We want to add a rotating grapple for 4 to 6 t excavators to our attachment catalogue. The buyers are small landscaping and demolition firms and the hire shops that serve them, who now place stone and clear rubble with a bucket and a helper. Plan on 300 a year. I'd like it to leave our shop at about €4,000, so dealers can sell it below €8,000.

It should lift 800 kg and handle stones from 250 to 500 mm. The jaws must open at least 1,150 mm at the tips, close in 2.5 s, stay in step, and grip with 8 kN at the tips wherever they are in their travel. It has to turn endlessly at 120 degrees a second, and still turn a full load held 400 mm off centre on a 15 degree slope. People will pry with it, so full pressure on a single tip mustn't bend it, and squeezing a boulder up into it mustn't wreck anything. A burst hose on the grapple mustn't drop a gripped load. Keep it under 450 kg, and under 1,300 mm tall when it stands open, so it fits our delivery racks.

It hangs on the carrier's own two 40 mm pins, 295 mm apart, with the stick and link 140 mm wide. The machine gives us two double-acting oil circuits at 140 bar: 40 L/min for the jaws on 12S hose fittings, and 15 L/min for turning on 10L fittings. There's no electrical supply. It lives outdoors in mud and grit, gets greased by hand, and worn tips must be changeable on site with a hammer. How you make it and who supplies what is up to you.

# The design

The weight isn't what sizes this grapple. 800 kg is 7.8 kN, and the oil can do far more harm than that. The supply is 140 bar, but trapped oil must be able to rise a little before it relieves, so I set the reliefs at 170 bar and size the steel for that. The bad cases are one jaw meeting the stone before the other, one outer tip taking everything, and a boulder forced up into the body.

**Closing two jaws with one cylinder**

The obvious layout is a cylinder for each jaw. That needs two cylinders and two holding valves, and the jaws still have to be tied together to stay in step. The cost aim rules it out. One upright cylinder would pull both jaws evenly, but the stroke I need gives 482 mm between pins when retracted, and there are only 241 mm between the jaw pivots and the slewing ring. Standing it up would push the height past 1,400 mm. So one cylinder lies level between lugs above the two pivots and closes the jaws as it extends.

The pivots are 590 mm apart and the tips swing at 660 mm, which gives an opening of about 1,300 mm between the tips' inner faces. The cylinder's lever about each pivot runs from 102 mm when open, through 115 mm, to 86 mm at the end of the 70 degree swing. An 80 mm bore gives 5,027 mm² × 14 N/mm² = 70 kN, so the weakest grip is 70 × 86/660 = 9.1 kN. A 70 mm bore would give 7.0 kN and miss the target. The 262 mm stroke takes 2.0 s at 40 L/min.

A floating cylinder doesn't keep the jaws in step. Two parallel links do, each from a point above one pivot to a point below the other, and they hold the jaws within about 0.3 degrees. They also carry one jaw's whole torque when the other meets the load first. At 170 bar, wide open, that is 85.5 kN × 102 mm / 60.8 mm / 2 = 72 kN per link, in push or pull. The links are therefore 25.4 mm plate with 76 mm eyes, running on hardened steel bushes.

**Tines, and one tip taking it all**

Two tines against one across this width would leave a gap of about 400 mm in one jaw, and a 250 mm stone could slip out through it. I use three against two at 210 mm pitch, with the two running midway between the three. The gap between neighbouring plates is 191 mm.

If one outer tip takes both jaws' effort, it sees 2 × 85 kN × 115 mm / 660 mm = 30 kN, or about 20 kN m of torque. A cross tube ties each jaw's plates together and has to carry that twist to the lugs. Between its ends, at 88.9 mm outside and 57.15 mm bore, it reaches about 300 MPa equivalent stress. At some weld toes I estimate about 430 MPa locally, which is past the 355 MPa yield of S355, so every welded jaw part that would otherwise be S355 is S690. The jaws are preheated and welded with a wire of 500 MPa yield, since the usual 420 MPa would fall short too. An 8 mm wall would reach about 450 MPa and, in proportion, 645 MPa at those toes, too near the yield of S690. Each end is turned down to a shoulder that locates the outer plate for welding.

Cast jaws would need large patterns. At 300 a year, and at this price, laser-cut plate welded in jigs is the better choice: 19 mm wear steel for the tines and S690 for the lugs. Only the tips justify tooling, since there are 1,500 of each a year. The adapters are drop forged and welded on; the teeth are investment cast and hardened. A tooth seats on the flanks of a wedge nose, so its spring pin only keeps it on and can be driven out with a hammer.

**The body between them**

Two 12.7 mm side plates, 380 mm apart over their outer faces, carry the pivot bosses. The ring's flange is 400 mm across, and upright plates would meet it along only 125 mm. I bend each plate inward by 18 degrees, so the weld under the flange is about 300 mm long. A window in each plate gives access to the hoses.

A boulder squeezed upward presses on a belly guard with an estimated 43 kN at 140 bar, or 52 kN at relief. Across 291 mm between its rails, a 240 × 19 mm plate bends to 52,000 × 291/4/14,500 = 260 MPa. A 12.7 mm plate would yield. The guard bears upward on the rails, so its six screws don't carry the push.

**Turning without end**

The slope case needs 800 × 9.81 × sin 15° × 0.4 = 810 N m. A motor on the slew axis would need about 430 cm³ a turn, and it would sit where the jaw oil has to pass. I put a 160 cm³ motor beside the ring, standing shaft down, and drive external teeth 20 to 86. With 85% motor and 95% gear efficiency that gives 1,240 N m at 140 bar. A 100 cm³ motor would give 770 N m, which is too little. At 15 L/min the ring turns at 131 degrees a second before leakage, and about 120 after it.

The tooth force is about 7.6 kN at 140 bar and 11 kN, before friction, when the body is forced round against the reliefs. Over 27 mm of shared face at module 4 that is roughly 330 MPa at the root, so the pinion is case-hardened 16MnCr5. A 6010 bearing in the base plate supports it, because the side load shouldn't hang on the motor's shaft alone.

The slewing ring is a bought four-point ball ring with twelve M12 screws in each race. Slope and offset together tilt it with at most 6 kN m, which adds 4 × 6,000/(12 × 0.228) = 8.8 kN to the worst inner screw, far below the preload of about 60 kN that an M12 screw of grade 10.9 holds. Through the ring hangs an oil swivel with two galleries for the jaws. The slew motor stays on the bracket, so its oil needs no swivel.

The bracket has two 15.9 mm ears on a 31.75 mm base plate. Their bosses are faced after welding to 142 mm apart for the 140 mm stick. The weldments' pin bores and ring seats are finished after welding, since welding would pull them out of line.

**Oil, hoses and grit**

A counterbalance valve is bolted straight onto the cylinder, so no hose lies between it and the oil that holds the grip. It also relieves at 170 bar when the jaws are pried open. Two relief cartridges on the slew motor do the same for turning. Two DN10 hoses run from the swivel to the cylinder, with long elbows that carry them out to the side plates so that their loops have the body's width. The pivots have bronze bushes, dust seals and grease nipples; the links have an O-ring at each end of every bush.

**Putting it together**

The cylinder and links are pinned to both jaws on the bench. The ring goes onto the body, and the complete bracket onto the ring. The outer race's screws end up under the base plate, so a socket reaches them through a plugged M30 port as the body is turned. The swivel sleeve goes on from below, then the jaw set comes up and two long pins go in. Hoses, belly guard and teeth follow. The link pins are headless and drive out inward, so they can be changed with the jaws in place.

**Check against the brief**

- Payload 800 kg: to be tested; prying loads the jaws harder and the ring screws have ample preload for this load, but I haven't worked out the ring's ball track. That must be done before release, and for prying the screws too.
- Stones 250 to 500 mm: met; 191 mm between plates, and the tips reach below the middle of a 500 mm stone: at least 526 mm below the pivots, against 369 mm with the stone at the belly guard.
- Opening: met, about 1,300 mm against 1,150. Closing: met, 2.0 s against 2.5.
- Jaws in step: met, within about 0.3 degrees plus pin play.
- Grip 8 kN: 9.1 kN at its lowest before friction, which may take 12% and leave no margin; to be tested, and the bore must grow if it falls short.
- Turning endlessly at 120 degrees a second: to be tested, since it depends on motor leakage.
- Full load off centre on a slope: met, 1,240 N m against 810.
- Prying on one tip: the tube stays under yield between its ends, and the 430 MPa that I estimate locally at some weld toes is under the 690 MPa yield of the jaws' S690, which costs more than S355 and needs preheating, and under the wire's 500 MPa. The tine and the tooth's nose have still to be worked out at 30 kN. To be tested.
- Boulder: to be tested; the guard sees about 260 MPa, on an estimated force.
- Burst hose: the closing side is held at the cylinder; to be tested. With the jaws wide open, a load that pushes them shut is held only by the cab valve. If the opening hose bursts, they keep their grip on a stone between them, but a hollow load lifted by spreading the jaws inside it would drop. The manual must forbid lifting that way. This case stays open: it needs a holding valve on the rod side too, or the client's agreement to the ban, which I don't have yet.
- Mass: about 360 kg estimated; to be weighed.
- Height: met, 1,181 mm standing open, against 1,300.
- Pins, oil fittings and no electrics: met, with 40 mm bores 295 mm apart, 12S and 10L adapters and nothing electric. The client must still confirm that the pins span the 236 mm over the bosses and have a cross hole for the M10 bolt that locks each.
- Mud, hand greasing and tip changes: provided for; seal life to be tested.
- €4,000: not costed, which must be done before release; the dealers' €8,000 depends on it. One cylinder, plate weldments and bought ring, motor and cylinder serve it.

The slew has no brake, only trapped oil, so it can creep. On a slope, a stone held off centre could turn into someone beside it. A spring-applied brake might stay off, since the cab valve would trap its release oil too and the carrier gives us no drain line. So the manual must keep everyone out of the load's reach, and a yellow plate of 100 × 80 mm, glued to each side of the body, says so too. Neither stops the creep, so the hazard remains: a brake needs a drain line, and I have yet to hear from the client whether carriers can provide one.

The jaws open with two thirds of their closing force. The rolling hose loops need a wear trial before release.

I won't release the grapple until the manual carries its two warnings and the open points above are settled.

design.py (build123d, millimetres) builds the pieces and their assembly, and ends with product, the parts list, where each made piece names the folder of its shop programs. Its other words: bodies: what moves as one, the first standing still; joins: how the copies of a body hold; joints: a tree, each at 0 in the pose drawn; stops: copies that meet at the end of a range; loops: pins that close a linkage; couples: gears, screws, belts and cables; cables: drawn only; order: each copy with the way it comes from, and how far; show: about six seconds of the product at work; stands: false if it is held, hung or bolted down; mounted: what a wall, door or bench holds; part_of: the larger machine; digs: goes into the ground; carries: the load of its use; yearly: how many are made in a year; spec: the ratings, loads, sizes and flows of such a product; drives: what moves each axis; tools: tool points with their payload. Part 1 of 3:

FILE: design.py
"""Hydraulic rotating grapple for a 4 to 6 t excavator: three tines against two, one cylinder, two timing links."""

import math

from build123d import *


# ---------------------------------------------------------------- stock
LINK_T, TINE_T, EAR_T, SIDE_T, WEB_T, GUARD_T, COVER_T = 25.4, 19.05, 15.88, 12.7, 9.53, 6.35, 3.42
WELD_PLAY = 0.4  # a cut hole is this much larger than the boss or tube that is welded into it
CHAMFER = 1
RELIEF_W, RELIEF_DEEP = 2, 0.3  # run-out for the grinding wheel at a shoulder

# ---------------------------------------------------------------- jaws: x outward from the pivot, y up
PIVOT_X = 295
JAW_SWING = 70
TINE_PITCH = 210
INNER_Y = TINE_PITCH / 2
LUG_T, LINK_GAP = EAR_T, 29  # a turned collar on each pivot hub sets the gap of the link's fork
LINK_Y = INNER_Y - (TINE_T + LINK_GAP) / 2
LUG_Y = LINK_Y - (LINK_GAP + LUG_T) / 2
TUBE_AT, TUBE_END_D, TUBE_MOUTH_D, TUBE_PROUD = (141, -5), 82.55, 63.5, 12
TUBE_D, TUBE_BORE, TUBE_MOUTH_DEEP = 88.9, 57.15, 25  # heavy between its turned ends: one outer tine may twist it with both jaws' torque
TUBE_END_L = TINE_T + TUBE_PROUD
TUBE_L = 2 * (TINE_PITCH - TINE_T / 2 + TUBE_END_L)
LOW_LINK_AT, OPENING_D = (31, -72), 63  # the link pin of the two-tine jaw goes in through this opening
HIGH_LINK_AT = (-61, 49)  # keeps the jaws in step within 0.3 degrees
RAM_AT = (-54, 102)

# Outlines run anticlockwise round circles (x, y, r): r < 0 is a hollow, r = 0 a corner.
ROOT, CROWN, BACK = (33, -33, 93), (76, -94, 165), (118, -295, 308)
SCALLOPS = [(150, -145, -27), (224, -136, 44), (250, -206, -24), (310, -211, 33), (305, -281, -33)]
SEAT = [(354, -306), (372, -322), (428, -316), (425, -268)]  # the tine's end, on which the adapter sits
SEAT_CORNER = 8
BLADE = [*SCALLOPS, *[(*corner, 0) for corner in SEAT], BACK, CROWN]
ROUND_TUBE, ROUND_PIVOT, ROUND_RAM = (*TUBE_AT, 55), (0, 0, 52), (*RAM_AT, 42)
LINK_NOSE = 32
OUTER_TINE = [ROOT, *BLADE]
INNER_TINE = [(0, 18, 60), (*LOW_LINK_AT, 42), *BLADE]
MIDDLE_TINE = [ROUND_PIVOT, *BLADE]  # its root passes under the rod
CHEEK = [ROOT, (128, -94, 6), (139, -66, -5), ROUND_TUBE, CROWN]
BARREL_LUG = [ROUND_RAM, ROUND_PIVOT, (*LOW_LINK_AT, LINK_NOSE), ROUND_TUBE]
ROD_LUG = [ROUND_RAM, (*HIGH_LINK_AT, LINK_NOSE), ROUND_PIVOT, ROUND_TUBE]
LINK_LUG = [(*HIGH_LINK_AT, LINK_NOSE), (12, -34, 60), ROUND_TUBE]
PAD = [(270, -98, 47), (100, -365, -268), (372, -340, 4), (404, -340, 4), (*BACK[:2], 293)]  # cut off along the seat
PAD_T = WEB_T  # light, since the tine alone carries its pads, adapter and tooth against sideways shaking
PAD_BEVEL, PAD_HOLES = 5, [((322, -148), 34), ((381, -260), 26)]

TOOTH_AT, TOOTH_LEAN = (415, -371), 17
TOOTH_BOX = [(0, 76, 72, 9), (10, 73, 72, 9), (58, 48, 68, 7), (66, 42, 57, 4)]  # along the tooth: place, thickness, width, corner
TOOTH_BLADE = [TOOTH_BOX[-1], (120, 25, 57, 4), (192, 8, 57, 3)]
PIVOT_Z = TOOTH_BLADE[-1][0] * math.cos(math.radians(TOOTH_LEAN)) + TOOTH_BLADE[-1][1] / 2 * math.sin(math.radians(TOOTH_LEAN)) - TOOTH_AT[1]  # parked open on its teeth
NOSE_L, NOSE_W, NOSE_FOOT, NOSE_TIP, NOSE_ROOT = 64, 46, 48, 22, 5
FLANK_PLAY, SIDE_PLAY, NOSE_ROOM, SHOULDER_GAP = 0.05, 0.5, 4, 2  # the tooth seats on the wedge's flanks alone; the pin only keeps it on
POCKET_MOUTH = [(0, 56, 52, 5), (9, 40, 43, 3)]
TOOTH_PIN_D, TOOTH_PIN_L, TOOTH_PIN_AT, TOOTH_HOLE = 13, 70, 24, 13.5
ADAPTER_W, ADAPTER_SHOULDER, FORGE_DRAFT, FORGE_CORNER, FORGE_EDGE = 62, 76, 5, 6, 3  # drafted from a parting along the middle
ADAPTER_OUTER, ADAPTER_INNER = [(455, -284, 14), (445, -268, 8)], [(345, -317, FORGE_CORNER), (374, -344, 20)]

# ---------------------------------------------------------------- pins and bushes
PIVOT_D, PIVOT_L, PIN_PLAY = 40, 484, 0.12
COLLAR_D, COLLAR_L = 63.5, 42
HUB_D, HUB_L, HUB_Y, HUB_BOLT_Y, HUB_BOLT_HOLE = 57, 104, 23, 34.5, 11
HUB_COLLAR_AT = LINK_Y - LINK_GAP / 2 - HUB_Y
BOSS_D, BOSS_L, BOSS_END_Y, BOSS_SPIGOT_D = 76.2, 64, 197, 65
THRUST_D, THRUST_T, THRUST_PLAY, THRUST_SEAT_D, THRUST_SEAT_DEEP = 60, 3, 0.4, 60.3, 2  # bosses and collars are faced after welding
SHIM_T = 1  # picked from 0.5 to 2 for the side play
THRUST_Y = BOSS_END_Y - THRUST_SEAT_DEEP
COLLAR_Y = THRUST_Y + SHIM_T + THRUST_T + THRUST_PLAY
BOSS_Y = (BOSS_END_Y - BOSS_L + THRUST_Y) / 2
BUSH_D, BUSH_L, BUSH_GRIP, BUSH_GROOVE, SEAL_L, WIPER_SQUEEZE = 50, 53, 0.08, (5, 1.5), 4, 0.7
RECESS_D, RECESS_DEEP = 18, 16
NIPPLE_D, NIPPLE_PITCH, NIPPLE_THREAD, GREASE_D = 10, 1, 8, 5  # M10 x 1 grease nipples
GREASE_DEEP = PIVOT_L / 2 - BOSS_Y + 4
RAM_PIN_D, RAM_PIN_L, RAM_BOLT_Y, RAM_BOLT_HOLE = 40, 132, 36, 9
LUG_BOSS_D, LUG_BOSS_L = 57.15, 40
LUG_BOSS_Y = LUG_Y + LUG_T / 2 - LUG_BOSS_L
LINK_PIN_D, LINK_PIN_L, LINK_PIN_PROUD = 30, 64, 12  # headless: with its keeper off it is driven out inward, between the lugs
KEEPER_SIZE, KEEPER_FLAT, KEEPER_PLAY, KEEPER_PITCH, KEEPER_SLOT = (22, 52), 10, 0.3, 30, 7
KEEPER_SCREWS = [(KEEPER_FLAT + KEEPER_SIZE[0] / 2, side * KEEPER_PITCH / 2) for side in (-1, 1)]
LINK_GREASE_AT = INNER_Y + TINE_T / 2 - LINK_Y
LINK_W, LINK_EYE_R, LINK_EYE_W, LINK_BLEND = 44, 40, 76, 40  # the two links carry one jaw's whole torque when the other meets the load first
LINK_BUSH_D, LINK_BUSH_L, LINK_BUSH_GRIP, LINK_BUSH_GROOVE = 38, 28, 0.05, (2, 1)
LINK_SEAL_CORD, LINK_SEAL_SEAT_D, LINK_SEAL_SEAT_DEEP = 4, 48, 1.4  # an O-ring on each end of a bush keeps the dirt out
LINK_SEAL_AT = (LINK_T / 2 - LINK_SEAL_SEAT_DEEP + LINK_GAP / 2) / 2
LINK_LOW = (PIVOT_X + LOW_LINK_AT[0], LOW_LINK_AT[1])
LINK_HIGH = (-PIVOT_X - HIGH_LINK_AT[0], HIGH_LINK_AT[1])
LINK_L = math.dist(LINK_LOW, LINK_HIGH)
LINK_SLOPE = math.degrees(math.asin((LINK_LOW[1] - LINK_HIGH[1]) / LINK_L))

# ---------------------------------------------------------------- cylinder, 80 bore and 45 rod
BORE, ROD_D, BARREL_D, STROKE = 80, 45, 92, 262
RAM_X = PIVOT_X + RAM_AT[0]
EYE_D, EYE_W = 70, 50
CAP_AT, BORE_AT, PISTON_L, GLAND_L = 40, 62, 42, 50
GLAND_AT = BORE_AT + STROKE + PISTON_L
CHAMBER_D, CHAMBER_L = 60, 12  # oil chambers in the cap and the gland, which the piston never covers
ROD_PORT_AT = GLAND_AT + CHAMBER_L / 2
HOLD_AT, HOLD_FACE, HOLD_SIZE, HOLD_SCREWS, HOLD_SINK = 352, 58, (70, 60, 35), (52, 42), 6.5
PORT_FACE = HOLD_FACE + HOLD_SIZE[2]
HOLD_PORTS = [(0, 9), (ROD_PORT_AT - HOLD_AT, 4)]  # place and bore: to the piston side, and the pilot from the rod side
WORK_BAR, RELIEF_BAR = 140, 170

# ---------------------------------------------------------------- body: heights from the pivots
BODY_Y, BODY_TOP, BODY_BOTTOM = 190, 224, -124
BODY_END_R, BELLY_X, WAIST_X, SHOULDER, TOP_X = 56, 132, 333, (298, 163), 152
BEND_AT, BEND_R, LEAN = 45.5, 38, 18
BEND_END = (BEND_AT + (BEND_R + SIDE_T) * math.sin(math.radians(LEAN)), (BEND_R + SIDE_T) * (1 - math.cos(math.radians(LEAN))))
WINDOW_W, WINDOW_LOW, WINDOW_HIGH, WINDOW_R = 184, 101, 211, 25
SHOULDER_SLOPE = math.degrees(math.atan2(BODY_TOP - SHOULDER[1], SHOULDER[0] - TOP_X))
SHOULDER_L, SHOULDER_DROP = 140, 6
NOTCH_AT, NOTCH_W, NOTCH_R = 80, 160, 40  # lets the barrel and its lugs swing by
BOSS_SPIGOT_L = BOSS_END_Y - BODY_Y + SIDE_T
BADGE_D, BADGE_AT = 90, -45
WARNING_SIZE, WARNING_T, WARNING_AT = (100, 80), 1, (115, -40)  # beside the badge, where even the closed jaws leave it in sight
RAIL_L, RAIL_W, RAIL_H, RAIL_AT, RAIL_PITCH, RAIL_SCREW_Y = 220, 31.75, 19.05, -100, 80, 159
RAIL_Y = BODY_Y - SIDE_T - RAIL_W / 2
BELLY_L, BELLY_W, BELLY_T, BELLY_SINK_D = 240, 350, TINE_T, 22.4  # a gripped boulder is pressed against it
FLANGE_D, FLANGE_T, FLANGE_BORE, PILOT = 400, 19.05, 200, 2
FORK_W, FORK_AT, FORK_SLOT, FORK_DEEP = 44, 58, 14, 20  # drags the swivel sleeve round and keeps its pin in
DRAIN_D, DRAIN_R, DRAIN_ANGLES = 8, 174, (38, 142, 218, 322)

# ---------------------------------------------------------------- slewing ring and pinion
MODULE, RING_TEETH, PINION_TEETH, BACKLASH, ROOT_FILLET = 4, 86, 20, 0.2, 1.8
OUTER_RACE_H, INNER_RACE_H, RACE_STEP, RACE_RIM_D, RACE_RIM_H = 36, 44, 5, 330, 6
RING_H = RACE_STEP + INNER_RACE_H
INNER_RACE_D, OUTER_RACE_BORE, BALL_D = 267, 271, 16
LIP_GROOVE_AT, LIP_GROOVE_W, LIP_GROOVE_DEEP, LIP_SQUEEZE = 0.7, 1.8, 3, 0.4
OUTER_PCD, INNER_PCD, RING_SCREWS = 310, 228, 12
OUTER_FIRST, INNER_DOWEL, RING_GREASE, DOWEL_D = 15, 15, 165, 10  # angles; a dowel clocks each race
SINK_D, SINK_DEEP, M12_HOLE = 20, 13, 13.5
ACCESS_ANGLE, PLUG_D, PLUG_PITCH, PLUG_L = 105, 30, 1.5, 16  # a socket reaches each outer race screw through this port as the body is slewed
RING_Z = PIVOT_Z + BODY_TOP + FLANGE_T - PILOT
PINION_W, PINION_HUB_D, PINION_COLLAR_D, PINION_COLLAR_L, PINION_HUB_L, PINION_RECESS_D = 34, 50, 56, 4, 42, 35
PINION_RECESS_DEEP, END_PLAY = 36, 1.5
BEARING_D, BEARING_W, BEARING_GRIP = 80, 16, 0.02  # 6010-2RS on an m5 seat
END_WASHER_D, END_WASHER_T = 33, 4.76

# ---------------------------------------------------------------- bracket
BASE_D, BASE_T, LOBE_R, LOBE_BLEND, BASE_EDGE = 420, 31.75, 74, 12, 3
BASE_Z = RING_Z + RING_H - PILOT
DECK_Z = BASE_Z + BASE_T
MOTOR_R, MOTOR_ANGLE = MODULE * (RING_TEETH + PINION_TEETH) / 2, -82
MOTOR_AT = (MOTOR_R * math.cos(math.radians(MOTOR_ANGLE)), MOTOR_R * math.sin(math.radians(MOTOR_ANGLE)))
GUARD_R, GUARD_H, GUARD_GAP = 186, 43, 17.5
CASE_R, CASE_GAP = 72, 59.5
CASE_H = 40
COVER_SCREW_R, COVER_SCREW_ANGLES = 58, (0, 180, 240, 300)
GEAR_GREASE_AT = (0, 172)
STICK_W, MOUNT_PIN_D, MOUNT_CENTRES, MOUNT_SLOPE = 140, 40, 295, 27.5  # the carrier's stick and link: 40 pins, 140 wide
STICK_PLAY, EAR_BOSS_PROUD = 2, 1  # between the bosses, which are faced after welding
MOUNT_Y = (STICK_W + STICK_PLAY) / 2
EAR_GAP = 2 * (MOUNT_Y + EAR_BOSS_PROUD)
MOUNT_BOLT_AT, MOUNT_BOLT_HOLE = 35, 11  # an M10 cross bolt in each far boss locks the carrier's pin
LOW_MOUNT = (-158, 123)
HIGH_MOUNT = (LOW_MOUNT[0] + MOUNT_CENTRES * math.cos(math.radians(MOUNT_SLOPE)), LOW_MOUNT[1] + MOUNT_CENTRES * math.sin(math.radians(MOUNT_SLOPE)))
EAR_BOSS_D, EAR_BOSS_L, EAR_R, TOE_X, TOE_H = 69.85, 47, 46, 172, 18
EAR = [(-TOE_X, 0, 0), (TOE_X, 0, 0), (TOE_X - 6, TOE_H - 6, 6), (164, TOE_H + 18, -18), (*HIGH_MOUNT, EAR_R), (-185, 455, -285),
       (*LOW_MOUNT, EAR_R), (-163, TOE_H + 12, -11), (6 - TOE_X, TOE_H - 6, 6)]
GUSSET_T, GUSSET_TOP, GUSSET_FOOT, GUSSET_SHIFT, GUSSET_SLANT = SIDE_T, 20, 56, 8, 20
UPRIGHT_H = HIGH_MOUNT[1] - math.sqrt((EAR_BOSS_D / 2) ** 2 - (GUSSET_SHIFT - GUSSET_T / 2) ** 2)
SLANTED_H = (LOW_MOUNT[1] - GUSSET_T / 2 * math.sin(math.radians(GUSSET_SLANT))) / math.cos(math.radians(GUSSET_SLANT)) - EAR_BOSS_D / 2
SLANTED_FOOT = 44
WEB_X, REAR_WEB_H, FRONT_WEB_H, HOSE_WINDOW = 136, 180, 50, (80, 90)
WEB_DRAIN_R = 15  # an arch in each web's foot lets rain and mud out from between the ears; the welds stop short of it

# ---------------------------------------------------------------- slew motor: SAE A two-bolt flange, 25 shaft
SAE_SPIGOT, SAE_PCD, SAE_SPIGOT_L = 82.55, 106.4, 6
SEAT_D, SEAT_FLATS, SEAT_H, SEAT_BORE = 127, 100, 23, 62
SEAT_SPIGOT_L = BASE_T - BEARING_W - END_PLAY
MOTOR_Z = DECK_Z + SEAT_H
MOTOR_FLANGE_T, MOTOR_NECK_D, MOTOR_HEAD_D, MOTOR_HEAD_AT, MOTOR_H = 14, 87, 118, 94, 168
MOTOR_FLUTE_D, MOTOR_FLUTE_H, MOTOR_SINK_DEEP, WEDGE_T, SMALL_WEDGE_T = 32, 32, 18, 2, 2.5  # the flutes take a ring spanner
NAME_PLATE_AT, NAME_PLATE_SPAN, NAME_PLATE_H, NAME_PLATE_T = (205, 127), 44, 30, 0.8  # direction and height; degrees round the head
MOTOR_PLUG_AT, MOTOR_PLUG_D = (-58, 44), 14
SHAFT_D, KEY_W, KEY_H, KEY_L, KEYWAY_TO = 25, 8, 7, 36, 15.8  # DIN 6885 key
PINION_Z = BASE_Z - PINION_COLLAR_L - PINION_W
SHAFT_L = MOTOR_Z - PINION_Z - PINION_RECESS_DEEP
KEY_AT = 24 - SHAFT_L
DISPLACEMENT = 160  # cm3 a turn
VALVE_AT, VALVE_SIZE, VALVE_SCREWS = (55, 55), (63.5, 76.2, 54), (44, 56)  # the block: across, upright, from the motor
STUD_L = 12  # ISO 9974 studs, each with its soft seal
GALLERY_D, GALLERY_PITCH, FACE_SEAL_D, FACE_SEAL_DEEP = 9, 40, 16, 1.5
SLEW_PORT, PORT_PITCH, SLEW_PORT_L, SLEW_PORT_DRILL = 16, 1.5, 13, 16  # M16 x 1.5 for 10L adapters and the cartridges
CARTRIDGES = [(1, 29), (-1, 12)]  # upper and lower; distance from the motor
CAVITY_DEEP, CAVITY_NOSE_D, CAVITY_NOSE_DEEP, CROSSOVER_D = 26, 10, 36, 8

# ---------------------------------------------------------------- oil swivel
SPINDLE_FLANGE_D, SPINDLE_FLANGE_T, SPINDLE_PILOT_D, SPINDLE_PILOT_L, SPINDLE_L, SPINDLE_PCD = 112, 16, 70, 40, 146, 92
JOURNAL_D, JOURNAL_PLAY, PILOT_PLAY = 60, 0.06, 0.1
STUB_D, RAMP_L, RAMP_DEEP = 55, 3, 1  # the seals go on over ramps, and touch neither the circlip's groove nor the cross holes
JAW_PORT, JAW_PORT_L, JAW_PORT_X, CROSS_D = 18, 14, 16, 10  # M18 x 1.5 for 12S adapters and banjos
SLEEVE_D, SLEEVE_L, SLEEVE_FLAT, SLEEVE_FLAT_L, SLEEVE_PLAY = 107.95, 96, 51, 70, 0.4
SLEEVE_BELOW = SPINDLE_PILOT_L + SLEEVE_PLAY + SLEEVE_L
SLEEVE_Z = DECK_Z - SLEEVE_BELOW
SEAL_PITCH, SEAL_GROOVE_D, SEAL_GROOVE_W, SEAL_SQUEEZE = 33, 70, 5, 0.35  # housing of a 60 x 70 x 5 rotary seal
SWIVEL_SEALS = [SLEEVE_L / 2 + k * SEAL_PITCH for k in (-1, 0, 1)]
WIPER_AT, WIPER_GROOVE_D, WIPER_MOUTH_D = 5.5, 68, 64  # housing of a 60 x 68 x 4 wiper, which is folded in through the wider mouth
SWIVEL_WIPERS = [WIPER_AT, SLEEVE_L - WIPER_AT]
RING_WAYS, RING_WAY_D, RING_WAY_W, SLEEVE_PORT_TO = [(SLEEVE_L + side * SEAL_PITCH) / 2 for side in (-1, 1)], 70, 12, 33
SPINDLE_WAYS = [(side * JAW_PORT_X, height - SLEEVE_BELOW) for side, height in zip((-1, 1), RING_WAYS)]
DRAG_PIN_D, DRAG_PIN_L, DRAG_PIN_AT, DRAG_PIN_DEEP = 12, 32, 50, 12
SUPPORT_D, SUPPORT_T, CIRCLIP_T, CIRCLIP_GROOVE_D, CIRCLIP_GROOVE_W = 68, 3, 2, 52, 2.15  # DIN 988 washer, DIN 471 circlip

# ---------------------------------------------------------------- jaw hoses: SAE 100R17 DN10, 210 bar, least bend radius 65
HOSE_D, HOSE_STRAIGHT, BANJO_H, BANJO_L, STEM_D = 16, 24, 22, 55, 13
FERRULE_D, FERRULE_L, FERRULE_DEEP = 21, 32, 24
ELBOW_DROP, ELBOW_R = 119, 18  # carries each hose out to a side plate, so that its loop has the body's whole width
ELBOW_DIPS, BANJO_RISES = (21, 25), (18, 13)  # closing hose, opening hose
UPPER_BEND, LOWER_BEND = (200, 25), (150, 45)  # radius and angle of the guarded runs
FAR_BENDS = [((90, 80, 152), 13, 135), ((74, 68, 200), 0, -58)]  # each loop's other bend: place from the pivots' middle, dip and heading
SPIRAL_D, SPIRAL_PITCH, SPIRAL_DIP, CUFF_L = 22, 11, 2, 10
CRIMP_W, CRIMP_DEEP, CUFF_SLIT = 4, 0.6, 1  # a guard's open end turn springs into the crimp groove of its ferrule

COARSE = {6: 1, 8: 1.25, 10: 1.5, 12: 1.75}
SOCKET_HEAD = {6: (10, 5), 8: (13, 6), 10: (16, 8), 12: (18, 10)}  # diameter, key
HEX_HEAD = {8: (13, 5.3, 6.8, 9.2), 10: (16, 6.4, 8.4, 11.4), 12: (18, 7.5, 10.8, 14.4)}  # flats, head, nut, nut with its insert
UP = (Align.CENTER, Align.CENTER, Align.MIN)
DOWN = (Align.CENTER, Align.CENTER, Align.MAX)


# ================================================================ sketches and features that recur
def polar(radius, angle):
    return radius * math.cos(math.radians(angle)), radius * math.sin(math.radians(angle))


def bolt_circle(diameter, count, first=0):
    return [polar(diameter / 2, first + 360 * k / count) for k in range(count)]


def corners(width, height):
    return [(sx * width / 2, sy * height / 2) for sx, sy in ((1, 1), (-1, 1), (-1, -1), (1, -1))]


def tangents(circles):
    """The face inside arcs on the given circles and the tangents between them."""
    normals = [math.atan2(y1 - y0, x1 - x0) - math.acos(round((r0 - r1) / math.hypot(x1 - x0, y1 - y0), 12))
               for (x0, y0, r0), (x1, y1, r1) in zip(circles, [*circles[1:], circles[0]])]
    on = lambda circle, a: (circle[0] + circle[2] * math.cos(a), circle[1] + circle[2] * math.sin(a))
    edges = []
    for k, circle in enumerate(circles):
        come, go = normals[k - 1], normals[k]
        if circle[2]:
            sweep = (go - come) % math.tau if circle[2] > 0 else -((come - go) % math.tau)
            edges.append(Edge.make_three_point_arc(on(circle, come), on(circle, come + sweep / 2), on(circle, go)))
        line = on(circle, go), on(circles[(k + 1) % len(circles)], go)
        if math.dist(*line) > 1e-4:
            edges.append(Edge.make_line(*line))
    return Face(Wire(edges))


def rounded(points):
    """A polygon whose corners (x, y, r) are rounded."""
    with BuildSketch() as outline:
        Polygon(*[p[:2] for p in points], align=None)
        for x, y, radius in (p for p in points if len(p) > 2):
            fillet(outline.vertices().sort_by_distance((x, y, 0))[0], radius)
    return outline.sketch


def gear_outline(teeth):
    """Involute spur teeth at 20 degrees, one tooth on +x."""
    pitch = MODULE * teeth / 2
    base, root, tip = pitch * math.cos(math.radians(20)), pitch - 1.25 * MODULE, pitch + MODULE
    involute = lambda r: math.degrees(math.tan(math.acos(base / r)) - math.acos(base / r))
    half = lambda r: 90 / teeth - math.degrees(BACKLASH / 2 / pitch) + involute(pitch) - involute(max(r, base))
    start = max(base, root)
    radii = [start + (tip - start) * (k / 4) ** 1.5 for k in range(5)]
    edges = []
    for middle in (360 * k / teeth for k in range(teeth)):
        for side in (-1, 1):
            edges.append(Edge.make_spline([Vector(*polar(r, middle + side * half(r))) for r in radii]))
            if root < base:
                edges.append(Edge.make_line(polar(root, middle + side * half(root)), polar(base, middle + side * half(root))))
        edges.append(Edge.make_three_point_arc(*[polar(tip, middle + k * half(tip)) for k in (-1, 0, 1)]))
        edges.append(Edge.make_three_point_arc(*[polar(root, middle + a) for a in (half(root), 180 / teeth, 360 / teeth - half(root))]))
    return Face(Wire(edges))


def half_section(points):
    """A turned piece's section from (radius, z) points."""
    return Face(Wire.make_polygon([(r, 0, z) for r, z in points]))


def tooth_sections(rows, grow=0):
    return [Pos(0, 0, at) * rounded([(x, y, corner + grow) for x, y in corners(thick + 2 * grow, wide + 2 * grow)]).face() for at, thick, wide, corner in rows]


def plate(outline, thickness, holes=()):
    """A cut plate about its middle plane; holes are (centre, diameter)."""
    with BuildPart() as part:
        with BuildSketch():
            add(outline)
            for centre, diameter in holes:
                with Locations(centre):
                    Circle(diameter / 2, mode=Mode.SUBTRACT)
        extrude(amount=thickness / 2, both=True)
    return part.part


def ring(outside, inside, length, edge=CHAMFER, cross_hole=None):
    """A turned ring on z = 0 with chamfered ends; cross_hole is (height, diameter), along y."""
    with BuildPart() as part:
        Cylinder(outside / 2, length, align=UP)
        Hole(inside / 2)
        if edge:
            chamfer(part.edges().filter_by(GeomType.CIRCLE), edge)
        if cross_hole:
            with Locations(Plane.XZ * Pos(0, cross_hole[0])):
                Hole(cross_hole[1] / 2)
    return part.part


def relief(diameter):
    """The room of a grinding relief on z = 0."""
    return ring(diameter + 2, diameter - 2 * RELIEF_DEEP, RELIEF_W, edge=0)


def bored(*steps):
    """The room of a stepped hole that goes down from z = 0; steps are (diameter, depth)."""
    points, top = [(0, 0)], 0
    for diameter, depth in steps:
        points += [(diameter / 2, -top), (diameter / 2, -depth)]
        top = depth
    return Solid.revolve(half_section([*points, (0, -top)]), 360, Axis.Z)


def mouth(at, into):
    """The place of a hole that starts at a point and runs along a direction."""
    return Plane(origin=at, z_dir=-Vector(into)).location


# ================================================================ jaws
TUBE_HOLE, HUB_HOLE, COLLAR_HOLE = (TUBE_AT, TUBE_D + WELD_PLAY), ((0, 0), HUB_D + WELD_PLAY), ((0, 0), COLLAR_D + WELD_PLAY)
TUBE_END_HOLE, LUG_BOSS_HOLE = (TUBE_AT, TUBE_END_D + WELD_PLAY), (RAM_AT, LUG_BOSS_D + WELD_PLAY)
TOOTH_PLANE = Plane(origin=(0, 0, 0), x_dir=(*polar(1, -TOOTH_LEAN), 0), z_dir=(*polar(1, -90 - TOOTH_LEAN), 0))


def keeper_screws(pin):
    """A link pin's keeper lies on the side toward the pivot."""
    place = Pos(*pin) * Rot(0, 0, math.degrees(math.atan2(-pin[1], -pin[0])))
    return [tuple((place * Pos(*at)).position)[:2] for at in KEEPER_SCREWS]


def link_holes(pin):
    return [(pin, LINK_PIN_D), *[(at, 8) for at in keeper_screws(pin)]]


def tine_outline(circles):
    with BuildSketch() as outline:
        add(tangents(circles))
        fillet([outline.vertices().sort_by_distance((*corner, 0))[0] for corner in SEAT[1:3]], SEAT_CORNER)
    return outline.sketch


def make_outer_tine():
    return plate(tine_outline(OUTER_TINE), TINE_T, [COLLAR_HOLE, TUBE_END_HOLE, (LOW_LINK_AT, OPENING_D)])


def make_middle_tine():
    return plate(tine_outline(MIDDLE_TINE), TINE_T, [((0, 0), PIVOT_D + WELD_PLAY), TUBE_HOLE])


def make_inner_tine():
    return plate(tine_outline(INNER_TINE), TINE_T, [HUB_HOLE, TUBE_HOLE, *link_holes(LOW_LINK_AT)])


def make_cheek():
    return plate(tangents(CHEEK), TINE_T, [COLLAR_HOLE, TUBE_END_HOLE, (LOW_LINK_AT, OPENING_D)])


def pad_outline():
    reach = offset(tine_outline(OUTER_TINE), TINE_T / 2 * math.tan(math.radians(FORGE_DRAFT)))  # down to the adapter's drafted seat
    with BuildSketch() as outline:
        add(tangents(PAD))
        add(reach, mode=Mode.INTERSECT)
        for centre, diameter in PAD_HOLES:
            with Locations(centre):
                Circle(diameter / 2, mode=Mode.SUBTRACT)
    return outline.sketch


def make_tine_pad():
    """Bevelled for its welds: all round, to the adapter, and in the plug holes."""
    with BuildPart() as pad:
        extrude(pad_outline(), PAD_T / 2, both=True)
        chamfer(pad.faces().sort_by(Axis.Z)[-1].edges(), PAD_BEVEL)
    return pad.part


def make_mirrored_tine_pad():
    return mirror(make_tine_pad(), about=Plane.XY)


def make_barrel_lug():
    return plate(tangents(BARREL_LUG), LUG_T, [HUB_HOLE, TUBE_HOLE, LUG_BOSS_HOLE, (LOW_LINK_AT, LINK_PIN_D)])


def make_rod_lug():
    return plate(tangents(ROD_LUG), LUG_T, [HUB_HOLE, TUBE_HOLE, LUG_BOSS_HOLE, (HIGH_LINK_AT, LINK_PIN_D)])


def make_link_lug():
    return plate(tangents(LINK_LUG), TINE_T, [HUB_HOLE, TUBE_HOLE, *link_holes(HIGH_LINK_AT)])


def make_cross_tube():
    """The outer tines or the cheeks seat on the shoulders of its ends."""
    with BuildPart() as tube:
        add(ring(TUBE_END_D, TUBE_BORE, TUBE_L))
        with Locations((0, 0, TUBE_END_L)):
            add(ring(TUBE_D, TUBE_END_D - 2, TUBE_L - 2 * TUBE_END_L))
        with Locations(mouth((0, 0, 0), (0, 0, 1)), mouth((0, 0, TUBE_L), (0, 0, -1))):
            Hole(TUBE_MOUTH_D / 2, TUBE_MOUTH_DEEP)
        ends = tube.faces().filter_by(Axis.Z).sort_by(Axis.Z)
        chamfer([end.inner_wires()[0].edge() for end in (ends[0], ends[-1])], CHAMFER)
    return tube.part


def make_pivot_collar():
    return ring(COLLAR_D, PIVOT_D, COLLAR_L)


def make_pivot_hub():
    with BuildPart() as hub:
        add(ring(HUB_D, PIVOT_D, HUB_L, cross_hole=(HUB_BOLT_Y - HUB_Y, HUB_BOLT_HOLE)))
        with Locations((0, 0, HUB_COLLAR_AT)):
            add(ring(COLLAR_D, HUB_D - 2, LINK_GAP, edge=0))
    return hub.part


def make_lug_boss():
    return ring(LUG_BOSS_D, RAM_PIN_D, LUG_BOSS_L, cross_hole=(RAM_BOLT_Y - LUG_BOSS_Y, RAM_BOLT_HOLE))


def forging(outline, width):
    """An outline raised to both sides of the parting plane with draft."""
    with BuildPart() as part:
        extrude(outline, width / 2, dir=(0, 0, 1), taper=FORGE_DRAFT)
        fillet(part.faces().sort_by(Axis.Z)[-1].edges(), FORGE_EDGE)
        mirror(about=Plane.XY)
    return part.part


def nose_half(at):
    """Half the wedge's thickness, so far into the tooth."""
    return (NOSE_FOOT + (NOSE_TIP - NOSE_FOOT) * at / NOSE_L) / 2


def about_tooth(half):
    """Corners (across, along, r) on both sides of the tooth's axis, in the jaw's side view."""
    return [(*tuple(TOOTH_PLANE.from_local_coords((x, 0, z)))[:2], r) for x, z, r in [*[(-x, z, r) for x, z, r in half[::-1]], *half]]


def make_tooth_adapter(drilled=True):
    near = lambda points: [(p[0] - TOOTH_AT[0], p[1] - TOOTH_AT[1], *p[2:]) for p in points]
    seat = [(*corner, r) for corner, r in zip(SEAT[::-1], (FORGE_CORNER, SEAT_CORNER - 1, SEAT_CORNER - 1, FORGE_CORNER))]
    shank = [*about_tooth([(ADAPTER_SHOULDER / 2, -SHOULDER_GAP, FORGE_CORNER)]), *near(ADAPTER_OUTER), *near(seat), *near(ADAPTER_INNER)]
    sunk = -3 * FORGE_CORNER
    nose = about_tooth([(NOSE_TIP / 2, NOSE_L, FORGE_CORNER), (nose_half(sunk), sunk, FORGE_CORNER)])
    with BuildPart() as adapter:
        add(forging(rounded(shank), ADAPTER_W))
        add(forging(rounded(nose), NOSE_W))
        along = lambda edge: TOOTH_PLANE.to_local_coords(edge.center())
        fillet([edge for edge in adapter.edges(Select.NEW) if abs(along(edge).Y) < NOSE_W / 2 + 0.1], NOSE_ROOT)
        if drilled:
            with Locations(polar(TOOTH_PIN_AT, -90 - TOOTH_LEAN)):
                Hole(TOOTH_PIN_D / 2)
    return adapter.part


def tooth_pocket():
    back, deep = -3 * FORGE_CORNER, NOSE_L + NOSE_ROOM
    wedge = rounded([(side * (nose_half(z) + FLANK_PLAY), z, FORGE_CORNER) for side, z in ((-1, back), (1, back), (1, deep), (-1, deep))])
    with BuildPart() as pocket:
        add(forging(wedge, NOSE_W + 2 * SIDE_PLAY), rotation=(90, 0, 0))
        split(bisect_by=Plane.XY)
        loft(tooth_sections(POCKET_MOUTH), ruled=True)
    return pocket.part


def make_tooth(drilled=True):
    with BuildPart() as tooth:
        loft(tooth_sections(TOOTH_BOX), ruled=True)
        loft(tooth_sections(TOOTH_BLADE))
        add(tooth_pocket(), mode=Mode.SUBTRACT)
        if drilled:
            with Locations(Plane.XZ * Pos(0, TOOTH_PIN_AT)):
                Hole(TOOTH_HOLE / 2)
    return tooth.part


def make_pivot_pin():
    with BuildPart() as pin:
        Cylinder((PIVOT_D - PIN_PLAY) / 2, PIVOT_L)
        chamfer(pin.edges().filter_by(GeomType.CIRCLE), 2 * CHAMFER)
        with Locations(*[mouth((0, 0, end * PIVOT_L / 2), (0, 0, -end)) for end in (1, -1)]):
            add(bored((RECESS_D, RECESS_DEEP), (NIPPLE_D, RECESS_DEEP + NIPPLE_THREAD), (NIPPLE_D - NIPPLE_PITCH, GREASE_DEEP)), mode=Mode.SUBTRACT)
        for place, diameter in ((BOSS_Y, GREASE_D), (HUB_BOLT_Y, HUB_BOLT_HOLE)):
            with Locations(*[Plane.XZ * Pos(0, end * place) for end in (1, -1)]):
                Hole(diameter / 2)
    return pin.part


def make_cylinder_pin():
    with BuildPart() as pin:
        Cylinder((RAM_PIN_D - PIN_PLAY) / 2, RAM_PIN_L)
        chamfer(pin.edges().filter_by(GeomType.CIRCLE), 2 * CHAMFER)
        with Locations(*[Plane.XZ * Pos(0, end * RAM_BOLT_Y) for end in (1, -1)]):
            Hole(RAM_BOLT_HOLE / 2)
    return pin.part


def make_link_pin():
    """The origin lies on the fork's outer face; the keeper's slot is on +x."""
    with BuildPart() as pin:
        with Locations((0, 0, -LINK_PIN_L)):
            Cylinder((LINK_PIN_D - PIN_PLAY) / 2, LINK_PIN_L + LINK_PIN_PROUD, align=UP)
        chamfer(pin.edges().filter_by(GeomType.CIRCLE), CHAMFER)
        with Locations((KEEPER_FLAT, 0, GUARD_T / 2)):
            Box(LINK_PIN_D, LINK_PIN_D, KEEPER_SLOT, align=(Align.MIN, Align.CENTER, Align.CENTER), mode=Mode.SUBTRACT)
        with Locations((0, 0, LINK_PIN_PROUD)):
            add(bored((NIPPLE_D, NIPPLE_THREAD), (NIPPLE_D - NIPPLE_PITCH, LINK_PIN_PROUD + LINK_GREASE_AT + 4)), mode=Mode.SUBTRACT)
        with Locations(Plane.YZ * Pos(0, -LINK_GREASE_AT)):
            Hole(GREASE_D / 2)  # lies across the link's pull, where the pin is not bent
    return pin.part


def make_keeper_plate():
    with BuildPart() as keeper:
        with BuildSketch():
            with Locations((KEEPER_FLAT + KEEPER_PLAY, 0)):
                RectangleRounded(*KEEPER_SIZE, 4, align=(Align.MIN, Align.CENTER))
        extrude(amount=GUARD_T)
        with Locations(*KEEPER_SCREWS):
            Hole(9 / 2)
    return keeper.part


def link_outline():
    with BuildSketch() as outline:
        Rectangle(LINK_L, LINK_W)
        with Locations(*bolt_circle(LINK_L, 2)):
            Circle(LINK_EYE_R)
        Rectangle(2 * LINK_L, LINK_EYE_W, mode=Mode.INTERSECT)  # flats to grip
        fillet([v for v in outline.vertices() if abs(abs(v.Y) - LINK_W / 2) < 0.01], LINK_BLEND)
    return outline.sketch


def make_timing_link():
    with BuildPart() as link:
        extrude(link_outline(), LINK_T / 2, both=True)
        for side in (1, -1):
            for x, y in bolt_circle(LINK_L, 2):
                with Locations(mouth((x, y, side * LINK_T / 2), (0, 0, -side))):
                    Hole(LINK_SEAL_SEAT_D / 2, LINK_SEAL_SEAT_DEEP)
        with Locations(*[(x, y, LINK_T / 2 - LINK_SEAL_SEAT_DEEP) for x, y in bolt_circle(LINK_L, 2)]):
            CounterSinkHole(LINK_BUSH_D / 2, (LINK_BUSH_D + CHAMFER) / 2, counter_sink_angle=90)
    return link.part


def bush(seat, pin, length, grip, groove):
    """A bush about its middle, with a grease groove (width, depth); its bore closes to size when it is pressed in."""
    inside = pin + grip
    with BuildPart() as part:
        Cylinder((seat + grip) / 2, length)
        Hole(inside / 2)
        chamfer(part.edges().filter_by(GeomType.CIRCLE), CHAMFER / 2)
        Cylinder(inside / 2 + groove[1], groove[0], mode=Mode.SUBTRACT)
    return part.part


def make_pivot_bush():
    return bush(BUSH_D, PIVOT_D, BUSH_L, BUSH_GRIP, BUSH_GROOVE)


def make_link_bush():
    return bush(LINK_BUSH_D, LINK_PIN_D, LINK_BUSH_L, LINK_BUSH_GRIP, LINK_BUSH_GROOVE)


# ================================================================ body
def slant(height):
    """How far up the leaning part of a side plate a height lies."""
    return (height - BEND_END[0]) / math.cos(math.radians(LEAN))


def inside_y(height):
    """Half the room between the leaning side plates."""
    return BODY_Y - BEND_END[1] - (height - BEND_END[0]) * math.tan(math.radians(LEAN)) - SIDE_T / math.cos(math.radians(LEAN))


def side_plate_skirt():
    right = [(BELLY_X - 10, BODY_BOTTOM + 60, 60), (PIVOT_X, 0, BODY_END_R), (WAIST_X, BEND_AT + 1, 0)]
    with BuildSketch() as skirt:
        add(tangents([*right, *[(-x, y, r) for x, y, r in right[::-1]]]))
        split(bisect_by=Plane.XZ.offset(-BEND_AT))
        with Locations(*bolt_circle(2 * PIVOT_X, 2)):
            Circle((BOSS_SPIGOT_D + WELD_PLAY) / 2, mode=Mode.SUBTRACT)
    return skirt.sketch


def side_plate_top(waist):
    right = [(waist, 0), (SHOULDER[0], slant(SHOULDER[1]), 25), (TOP_X, slant(BODY_TOP), 20)]
    with BuildSketch() as top:
        add(rounded([*right, *[(-p[0], *p[1:]) for p in right[::-1]]]))
        with Locations((0, slant((WINDOW_LOW + WINDOW_HIGH) / 2))):
            RectangleRounded(WINDOW_W, slant(WINDOW_HIGH) - slant(WINDOW_LOW), WINDOW_R, mode=Mode.SUBTRACT)
    return top.sketch


def make_side_plate():
    with BuildPart() as side:
        extrude(side_plate_skirt(), SIDE_T, dir=(0, 0, 1))
        edge = side.faces().sort_by(Axis.Y)[-1]
        revolve(edge, Axis((0, BEND_AT, SIDE_T + BEND_R), (1, 0, 0)), LEAN)
        leaning = Plane(origin=(0, *BEND_END), x_dir=(1, 0, 0), z_dir=(0, *polar(1, 90 + LEAN)))
        extrude(leaning * side_plate_top(edge.bounding_box().max.X), SIDE_T, dir=leaning.z_dir)
    return side.part


def make_shoulder_plate():
    high = BODY_TOP - SHOULDER_DROP
    narrow, wide = inside_y(high), inside_y(high - SHOULDER_L * math.sin(math.radians(SHOULDER_SLOPE)))
    half = [(NOTCH_AT, NOTCH_W / 2, NOTCH_R), (SHOULDER_L, NOTCH_W / 2, 8), (SHOULDER_L, wide), (0, narrow)]
    return plate(rounded([*half, *[(x, -y, *r) for x, y, *r in half[::-1]]]), WEB_T)


def make_body_flange():
    with BuildPart() as flange:
        extrude(flange_outline(), FLANGE_T, dir=(0, 0, 1))
        with Locations((0, 0, FLANGE_T)):
            Hole((RACE_RIM_D + PILOT_PLAY) / 2, PILOT)
        with Locations(*bolt_circle(OUTER_PCD, RING_SCREWS, OUTER_FIRST)):
            Hole(12 / 2)
        with Locations(polar(OUTER_PCD / 2, 90)):
            Hole(DOWEL_D / 2)
        with Locations(*[polar(DRAIN_R, angle) for angle in DRAIN_ANGLES]):
            Hole(DRAIN_D / 2)
    return flange.part


def flange_outline():
    with BuildSketch() as outline:
        Circle(FLANGE_D / 2)
        Circle(FLANGE_BORE / 2, mode=Mode.SUBTRACT)
        with Locations((0, -FORK_AT)):
            Rectangle(FORK_W, FLANGE_BORE / 2, align=(Align.CENTER, Align.MAX))
            SlotOverall(2 * FORK_DEEP, FORK_SLOT, rotation=90, mode=Mode.SUBTRACT)
        fillet([v for v in outline.vertices() if abs(abs(v.X) - FORK_W / 2) < 0.01], 5)
    return outline.sketch


def make_body_boss():
    with BuildPart() as boss:
        Cylinder(BOSS_D / 2, BOSS_L - BOSS_SPIGOT_L, align=UP)
        Cylinder(BOSS_SPIGOT_D / 2, BOSS_L, align=UP)
        Hole(BUSH_D / 2)
        with Locations((0, 0, BOSS_L)):
            Hole(THRUST_SEAT_D / 2, THRUST_SEAT_DEEP)
        faces = boss.faces().filter_by(Axis.Z).sort_by(Axis.Z)
        chamfer([*faces[0].edges(), faces[-1].outer_wire().edge(), faces[-2].inner_wires()[0].edge()], CHAMFER)
    return boss.part


def make_guard_rail():
    with BuildPart() as rail:
        Box(RAIL_L, RAIL_W, RAIL_H)
        with Locations(*[(k * RAIL_PITCH, RAIL_SCREW_Y - RAIL_Y) for k in (-1, 0, 1)]):
            Hole(10 / 2)
    return rail.part


BELLY_SCREWS = [(k * RAIL_PITCH, side * RAIL_SCREW_Y) for side in (-1, 1) for k in (-1, 0, 1)]


def make_belly_guard():
    with BuildPart() as guard:
        with BuildSketch():
            RectangleRounded(BELLY_L, BELLY_W, 15)
        extrude(amount=-BELLY_T)
        with Locations(*[mouth((x, y, -BELLY_T), (0, 0, 1)) for x, y in BELLY_SCREWS]):
            CounterSinkHole(11 / 2, BELLY_SINK_D / 2, counter_sink_angle=90)
    return guard.part


def make_badge():
    with BuildPart() as badge:
        Cylinder(BADGE_D / 2, GUARD_T, align=UP)
    return badge.part


# ================================================================ bracket
def at_motor(points):
    return [(MOTOR_AT[0] + x, MOTOR_AT[1] + y) for x, y in points]


MOTOR_SCREWS, SPINDLE_SCREWS = bolt_circle(SAE_PCD, 2, 90), bolt_circle(SPINDLE_PCD, 4, 45)
BASE_NIPPLES, ACCESS_AT = [polar(INNER_PCD / 2, RING_GREASE), GEAR_GREASE_AT], polar(OUTER_PCD / 2, ACCESS_ANGLE)
COVER_SCREWS, COVER_THREAD = [polar(COVER_SCREW_R, angle) for angle in COVER_SCREW_ANGLES], 16


def base_outline():
    reach = BASE_D / 2 + LOBE_BLEND
    aside = math.degrees(math.acos((reach ** 2 + MOTOR_R ** 2 - (LOBE_R + LOBE_BLEND) ** 2) / (2 * reach * MOTOR_R)))
    before, after = [(*polar(reach, MOTOR_ANGLE + side * aside), -LOBE_BLEND) for side in (-1, 1)]
    return tangents([(0, 0, BASE_D / 2), before, (*MOTOR_AT, LOBE_R), after])


def make_base_plate():
    with BuildPart() as base:
        extrude(base_outline(), BASE_T, dir=(0, 0, 1))
        chamfer(base.faces().sort_by(Axis.Z)[-1].edges(), BASE_EDGE)
        Hole((SPINDLE_PILOT_D + PILOT_PLAY) / 2)
        Hole((INNER_RACE_D + PILOT_PLAY) / 2, PILOT)
        with Locations(MOTOR_AT):
            Hole(BEARING_D / 2)
        with Locations(*[(x, y, BASE_T) for x, y in bolt_circle(INNER_PCD, RING_SCREWS)]):
            CounterBoreHole(M12_HOLE / 2, SINK_D / 2, SINK_DEEP)
        with Locations(*[mouth((x, y, 0), (0, 0, 1)) for x, y in at_motor(MOTOR_SCREWS)]):
            CounterBoreHole(M12_HOLE / 2, SINK_D / 2, MOTOR_SINK_DEEP)
        with Locations((*ACCESS_AT, BASE_T)):
            CounterBoreHole((PLUG_D - PLUG_PITCH) / 2, PLUG_D / 2, PLUG_L + 2 * PLUG_PITCH)
        with Locations(*[mouth((x, y, 0), (0, 0, 1)) for x, y in at_motor(COVER_SCREWS)]):
            CounterBoreHole(5 / 2, 6 / 2, COVER_THREAD)
        with Locations(*SPINDLE_SCREWS):
            Hole(8 / 2)
        with Locations(polar(INNER_PCD / 2, INNER_DOWEL)):
            Hole(DOWEL_D / 2)
        with Locations(*[(x, y, BASE_T) for x, y in BASE_NIPPLES]):
            CounterBoreHole((NIPPLE_D - NIPPLE_PITCH) / 2, NIPPLE_D / 2, NIPPLE_THREAD)
    return base.part


def make_ear():
    return plate(tangents(EAR), EAR_T, [(at, EAR_BOSS_D + WELD_PLAY) for at in (LOW_MOUNT, HIGH_MOUNT)])


def make_ear_boss():
    return ring(EAR_BOSS_D, MOUNT_PIN_D, EAR_BOSS_L, cross_hole=(MOUNT_BOLT_AT, MOUNT_BOLT_HOLE))


def gusset(height, foot):
    return plate(rounded([(0, 0), (foot, 0), (foot, 12, 20), (GUSSET_TOP, height), (0, height)]), GUSSET_T)


def make_upright_gusset():
    return gusset(UPRIGHT_H, GUSSET_FOOT)


def make_slanted_gusset():
    return gusset(SLANTED_H, SLANTED_FOOT)


def web_outline(height):
    with BuildSketch() as outline:
        Rectangle(EAR_GAP, height)
        with Locations((0, -height / 2)):
            Circle(WEB_DRAIN_R, mode=Mode.SUBTRACT)
    return outline.sketch


def make_rear_web():
    with BuildPart() as web:
        with BuildSketch():
            add(web_outline(REAR_WEB_H))
            RectangleRounded(*HOSE_WINDOW, 25, mode=Mode.SUBTRACT)
        extrude(amount=WEB_T / 2, both=True)
    return web.part


def make_front_web():
    return plate(web_outline(FRONT_WEB_H), WEB_T)


def rolled_strip(radius, height, gap):
    """A rolled strip that hangs from z = 0 and leaves a gap of that angle to each side of +x."""
    with BuildPart() as strip:
        with BuildSketch(Plane.XZ.rotated((0, 0, gap))):
            with Locations((radius, 0)):
                Rectangle(GUARD_T, height, align=(Align.MAX, Align.MAX))
        revolve(axis=Axis.Z, revolution_arc=360 - 2 * gap)
    return strip.part


def make_gear_guard():
    return rolled_strip(GUARD_R, GUARD_H, GUARD_GAP)


def make_pinion_case():
    return rolled_strip(CASE_R, CASE_H, CASE_GAP)


def make_pinion_cover():
    with BuildPart() as cover:
        with BuildSketch() as outline:
            Circle(CASE_R)
            with Locations((-MOTOR_AT[0], -MOTOR_AT[1])):
                Circle(GUARD_R + 1, mode=Mode.SUBTRACT)
            fillet(outline.vertices().group_by(Axis.Y)[-1] + outline.vertices().group_by(Axis.Y)[-2], 3)
        extrude(amount=COVER_T)
        with Locations(*COVER_SCREWS):
            Hole(6.6 / 2)
    return cover.part


def make_motor_seat():
    with BuildPart() as seat:
        Cylinder(SEAT_D / 2, SEAT_H, align=UP)
        Cylinder((BEARING_D - PILOT_PLAY) / 2, SEAT_SPIGOT_L, align=DOWN)
        with Locations((0, 0, SEAT_H)):
            CounterBoreHole(SEAT_BORE / 2, (SAE_SPIGOT + PILOT_PLAY) / 2, SAE_SPIGOT_L + 1)
        chamfer(seat.edges().sort_by(Axis.Z)[:2].sort_by(SortBy.RADIUS)[-1], CHAMFER)
        chamfer(seat.faces().sort_by(Axis.Z)[-1].edges(), CHAMFER)
        with Locations((0, 0, -SEAT_SPIGOT_L)):
            Hole((SEAT_BORE + 12) / 2, CHAMFER)  # only the bearing's outer ring can touch the spigot
        Box(SEAT_FLATS, SEAT_D, 4 * SEAT_H, mode=Mode.INTERSECT)
        with Locations(*MOTOR_SCREWS):
            Hole(M12_HOLE / 2)
    return seat.part

def make_pinion():
    with BuildPart() as pinion:
        with BuildSketch() as teeth:
            add(gear_outline(PINION_TEETH))
            fillet(teeth.vertices().group_by(lambda v: round(math.hypot(v.X, v.Y), 1))[0], ROOT_FILLET)
        extrude(amount=PINION_W, dir=(0, 0, 1))
        with Locations((0, 0, PINION_W)):
            Cylinder(PINION_COLLAR_D / 2, PINION_COLLAR_L, align=UP)
            Cylinder((PINION_HUB_D + BEARING_GRIP) / 2, PINION_COLLAR_L + PINION_HUB_L, align=UP)
        with Locations((0, 0, PINION_W + PINION_COLLAR_L)):
            add(relief(PINION_HUB_D), mode=Mode.SUBTRACT)
        with Locations(mouth((0, 0, 0), (0, 0, 1))):
            CounterBoreHole(SHAFT_D / 2, PINION_RECESS_D / 2, PINION_RECESS_DEEP)
        chamfer(pinion.faces().sort_by(Axis.Z)[-1].edges(), CHAMFER)
        Box(KEYWAY_TO, KEY_W, 4 * PINION_HUB_L, align=(Align.MIN, Align.CENTER, Align.CENTER), mode=Mode.SUBTRACT)
    return pinion.part


def make_end_washer():
    return ring(END_WASHER_D, 9, END_WASHER_T, edge=0)


def make_valve_block():
    """Cross-port relief block: z runs from the motor's port face, y upright."""
    wide, high, thick = VALVE_SIZE
    with BuildPart() as block:
        Box(wide, high, thick, align=UP)
        with Locations(*corners(*VALVE_SCREWS)):
            Hole(9 / 2)
        for side, place in CARTRIDGES:
            with Locations((0, side * GALLERY_PITCH / 2, thick)):
                add(bored((SLEW_PORT, SLEW_PORT_L), (SLEW_PORT - PORT_PITCH, SLEW_PORT_DRILL), (GALLERY_D, thick)), mode=Mode.SUBTRACT)
            with Locations((0, side * GALLERY_PITCH / 2)):
                Hole(FACE_SEAL_D / 2, FACE_SEAL_DEEP)
            with Locations(mouth((0, side * high / 2, place), (0, -side, 0))):
                add(bored((SLEW_PORT, SLEW_PORT_L), (SLEW_PORT - PORT_PITCH, CAVITY_DEEP), (CAVITY_NOSE_D, CAVITY_NOSE_DEEP),
                          (CROSSOVER_D, (high + GALLERY_PITCH) / 2)), mode=Mode.SUBTRACT)
    return block.part


CIRCLIP_AT = -SLEEVE_BELOW - SUPPORT_T


def undercut(level):
    """The (radius, z) corners of the journal's ramped undercut round a cross hole."""
    radius, half = (JOURNAL_D - JOURNAL_PLAY) / 2, RING_WAY_W / 2
    return [(radius, level - half - RAMP_L), (radius - RAMP_DEEP, level - half), (radius - RAMP_DEEP, level + half), (radius, level + half + RAMP_L)]


def make_swivel_spindle():
    radius = (JOURNAL_D - JOURNAL_PLAY) / 2
    with BuildPart() as spindle:
        Cylinder(SPINDLE_FLANGE_D / 2, SPINDLE_FLANGE_T, align=UP)
        Cylinder(SPINDLE_PILOT_D / 2, SPINDLE_PILOT_L, align=DOWN)
        Cylinder(STUB_D / 2, SPINDLE_L, align=DOWN)
        rims = spindle.edges().filter_by(GeomType.CIRCLE).group_by(Axis.Z)
        chamfer([*rims[0], rims[1].sort_by(SortBy.RADIUS)[-1], *rims[-1]], CHAMFER)
        revolve(half_section([(0, -SLEEVE_BELOW), (radius - RAMP_DEEP, -SLEEVE_BELOW), (radius, RAMP_L - SLEEVE_BELOW),
                              *[corner for _, level in SPINDLE_WAYS for corner in undercut(level)], (radius, -SPINDLE_PILOT_L), (0, -SPINDLE_PILOT_L)]), Axis.Z)
        with Locations((0, 0, -SPINDLE_PILOT_L - RELIEF_W)):
            add(relief(JOURNAL_D - JOURNAL_PLAY), mode=Mode.SUBTRACT)
        with Locations((0, 0, CIRCLIP_AT - CIRCLIP_GROOVE_W)):
            add(ring(SPINDLE_PILOT_D, CIRCLIP_GROOVE_D, CIRCLIP_GROOVE_W, edge=0), mode=Mode.SUBTRACT)
        with Locations(*[(x, y, SPINDLE_FLANGE_T) for x, y in SPINDLE_SCREWS]):
            Hole(9 / 2)
        for x, level in SPINDLE_WAYS:
            with Locations((x, 0, SPINDLE_FLANGE_T)):
                add(bored((JAW_PORT, JAW_PORT_L), (JAW_PORT - PORT_PITCH, SPINDLE_FLANGE_T - level + CROSS_D / 2 + 1)), mode=Mode.SUBTRACT)
            with Locations(mouth((x, 0, level), (x, 0, 0))):
                add(bored((CROSS_D, JOURNAL_D / 2)), mode=Mode.SUBTRACT)
    return spindle.part


def make_swivel_sleeve():
    with BuildPart() as sleeve:
        Cylinder(SLEEVE_D / 2, SLEEVE_L, align=UP)
        chamfer(sleeve.edges().filter_by(GeomType.CIRCLE), CHAMFER)
        with Locations(mouth((0, 0, SLEEVE_L), (0, 0, -1)), mouth((0, 0, 0), (0, 0, 1))):
            CounterBoreHole(JOURNAL_D / 2, WIPER_MOUTH_D / 2, WIPER_AT)
        ends = sleeve.faces().filter_by(Axis.Z).sort_by(Axis.Z)
        chamfer([end.inner_wires()[0].edge() for end in (ends[0], ends[-1])], CHAMFER / 2)
        for heights, diameter, width in ((SWIVEL_SEALS, SEAL_GROOVE_D, SEAL_GROOVE_W), (SWIVEL_WIPERS, WIPER_GROOVE_D, SEAL_L), (RING_WAYS, RING_WAY_D, RING_WAY_W)):
            with Locations(*[(0, 0, height) for height in heights]):
                Cylinder(diameter / 2, width, mode=Mode.SUBTRACT)
        with Locations((-SLEEVE_FLAT, 0, SLEEVE_L / 2)):
            Box(SLEEVE_FLAT, SLEEVE_D, SLEEVE_FLAT_L, align=(Align.MAX, Align.CENTER, Align.CENTER), mode=Mode.SUBTRACT)
        with Locations(*[mouth((-SLEEVE_FLAT, 0, height), (1, 0, 0)) for height in RING_WAYS]):
            add(bored((JAW_PORT, JAW_PORT_L), (JAW_PORT - PORT_PITCH, SLEEVE_FLAT - SLEEVE_PORT_TO)), mode=Mode.SUBTRACT)
        with Locations(mouth((0, -SLEEVE_D / 2, DRAG_PIN_AT), (0, 1, 0))):
            add(bored((DRAG_PIN_D, DRAG_PIN_DEEP)), mode=Mode.SUBTRACT)
    return sleeve.part


# ================================================================ bought units
BALL_CIRCLE, BALL_AT = (INNER_RACE_D + OUTER_RACE_BORE) / 4, (OUTER_RACE_H + RACE_STEP) / 2


def make_outer_race():
    with BuildPart() as race:
        Cylinder(RACE_RIM_D / 2, RACE_RIM_H, align=UP)
        chamfer(race.edges().sort_by(Axis.Z)[0], CHAMFER / 2)
        extrude(Pos(0, 0, RACE_RIM_H) * Rot(0, 0, MOTOR_ANGLE + 180 / RING_TEETH) * gear_outline(RING_TEETH), OUTER_RACE_H - RACE_RIM_H, dir=(0, 0, 1))
        Hole(OUTER_RACE_BORE / 2)
        with Locations((0, 0, BALL_AT)):
            Torus(BALL_CIRCLE, BALL_D / 2 + 0.1, mode=Mode.SUBTRACT)
        add(Pos(0, 0, RACE_STEP) * Rot(180, 0, 0) * seal_groove(OUTER_RACE_BORE / 2, -1), mode=Mode.SUBTRACT)
        with Locations(*bolt_circle(OUTER_PCD, RING_SCREWS, OUTER_FIRST)):
            Hole(M12_HOLE / 2)
        with Locations(polar(OUTER_PCD / 2, 90)):
            Hole((DOWEL_D + PILOT_PLAY) / 2, 16)
    return race.part


def make_inner_race():
    with BuildPart() as race:
        with Locations((0, 0, RACE_STEP)):
            add(ring(INNER_RACE_D, FLANGE_BORE, INNER_RACE_H, CHAMFER / 2))
        add(Pos(0, 0, OUTER_RACE_H) * seal_groove(INNER_RACE_D / 2, 1), mode=Mode.SUBTRACT)
        with Locations((0, 0, BALL_AT)):
            Torus(BALL_CIRCLE, BALL_D / 2)  # the row of balls
        with Locations(*[(x, y, RING_H) for x, y in bolt_circle(INNER_PCD, RING_SCREWS)]):
            Hole(12 / 2, 30)
        with Locations((*polar(INNER_PCD / 2, INNER_DOWEL), RING_H)):
            Hole((DOWEL_D + PILOT_PLAY) / 2, 16)
        with Locations((*BASE_NIPPLES[0], RING_H)):
            Hole(GREASE_D / 2, RING_H - BALL_AT)
    return race.part


def seal_groove(seat, way):
    """The room of a lip seal's foot in a race; the other race's face lies on z = 0."""
    return Pos(0, 0, LIP_GROOVE_AT) * ring(*sorted((2 * (seat + way), 2 * (seat - way * LIP_GROOVE_DEEP)), reverse=True), LIP_GROOVE_W, edge=0)
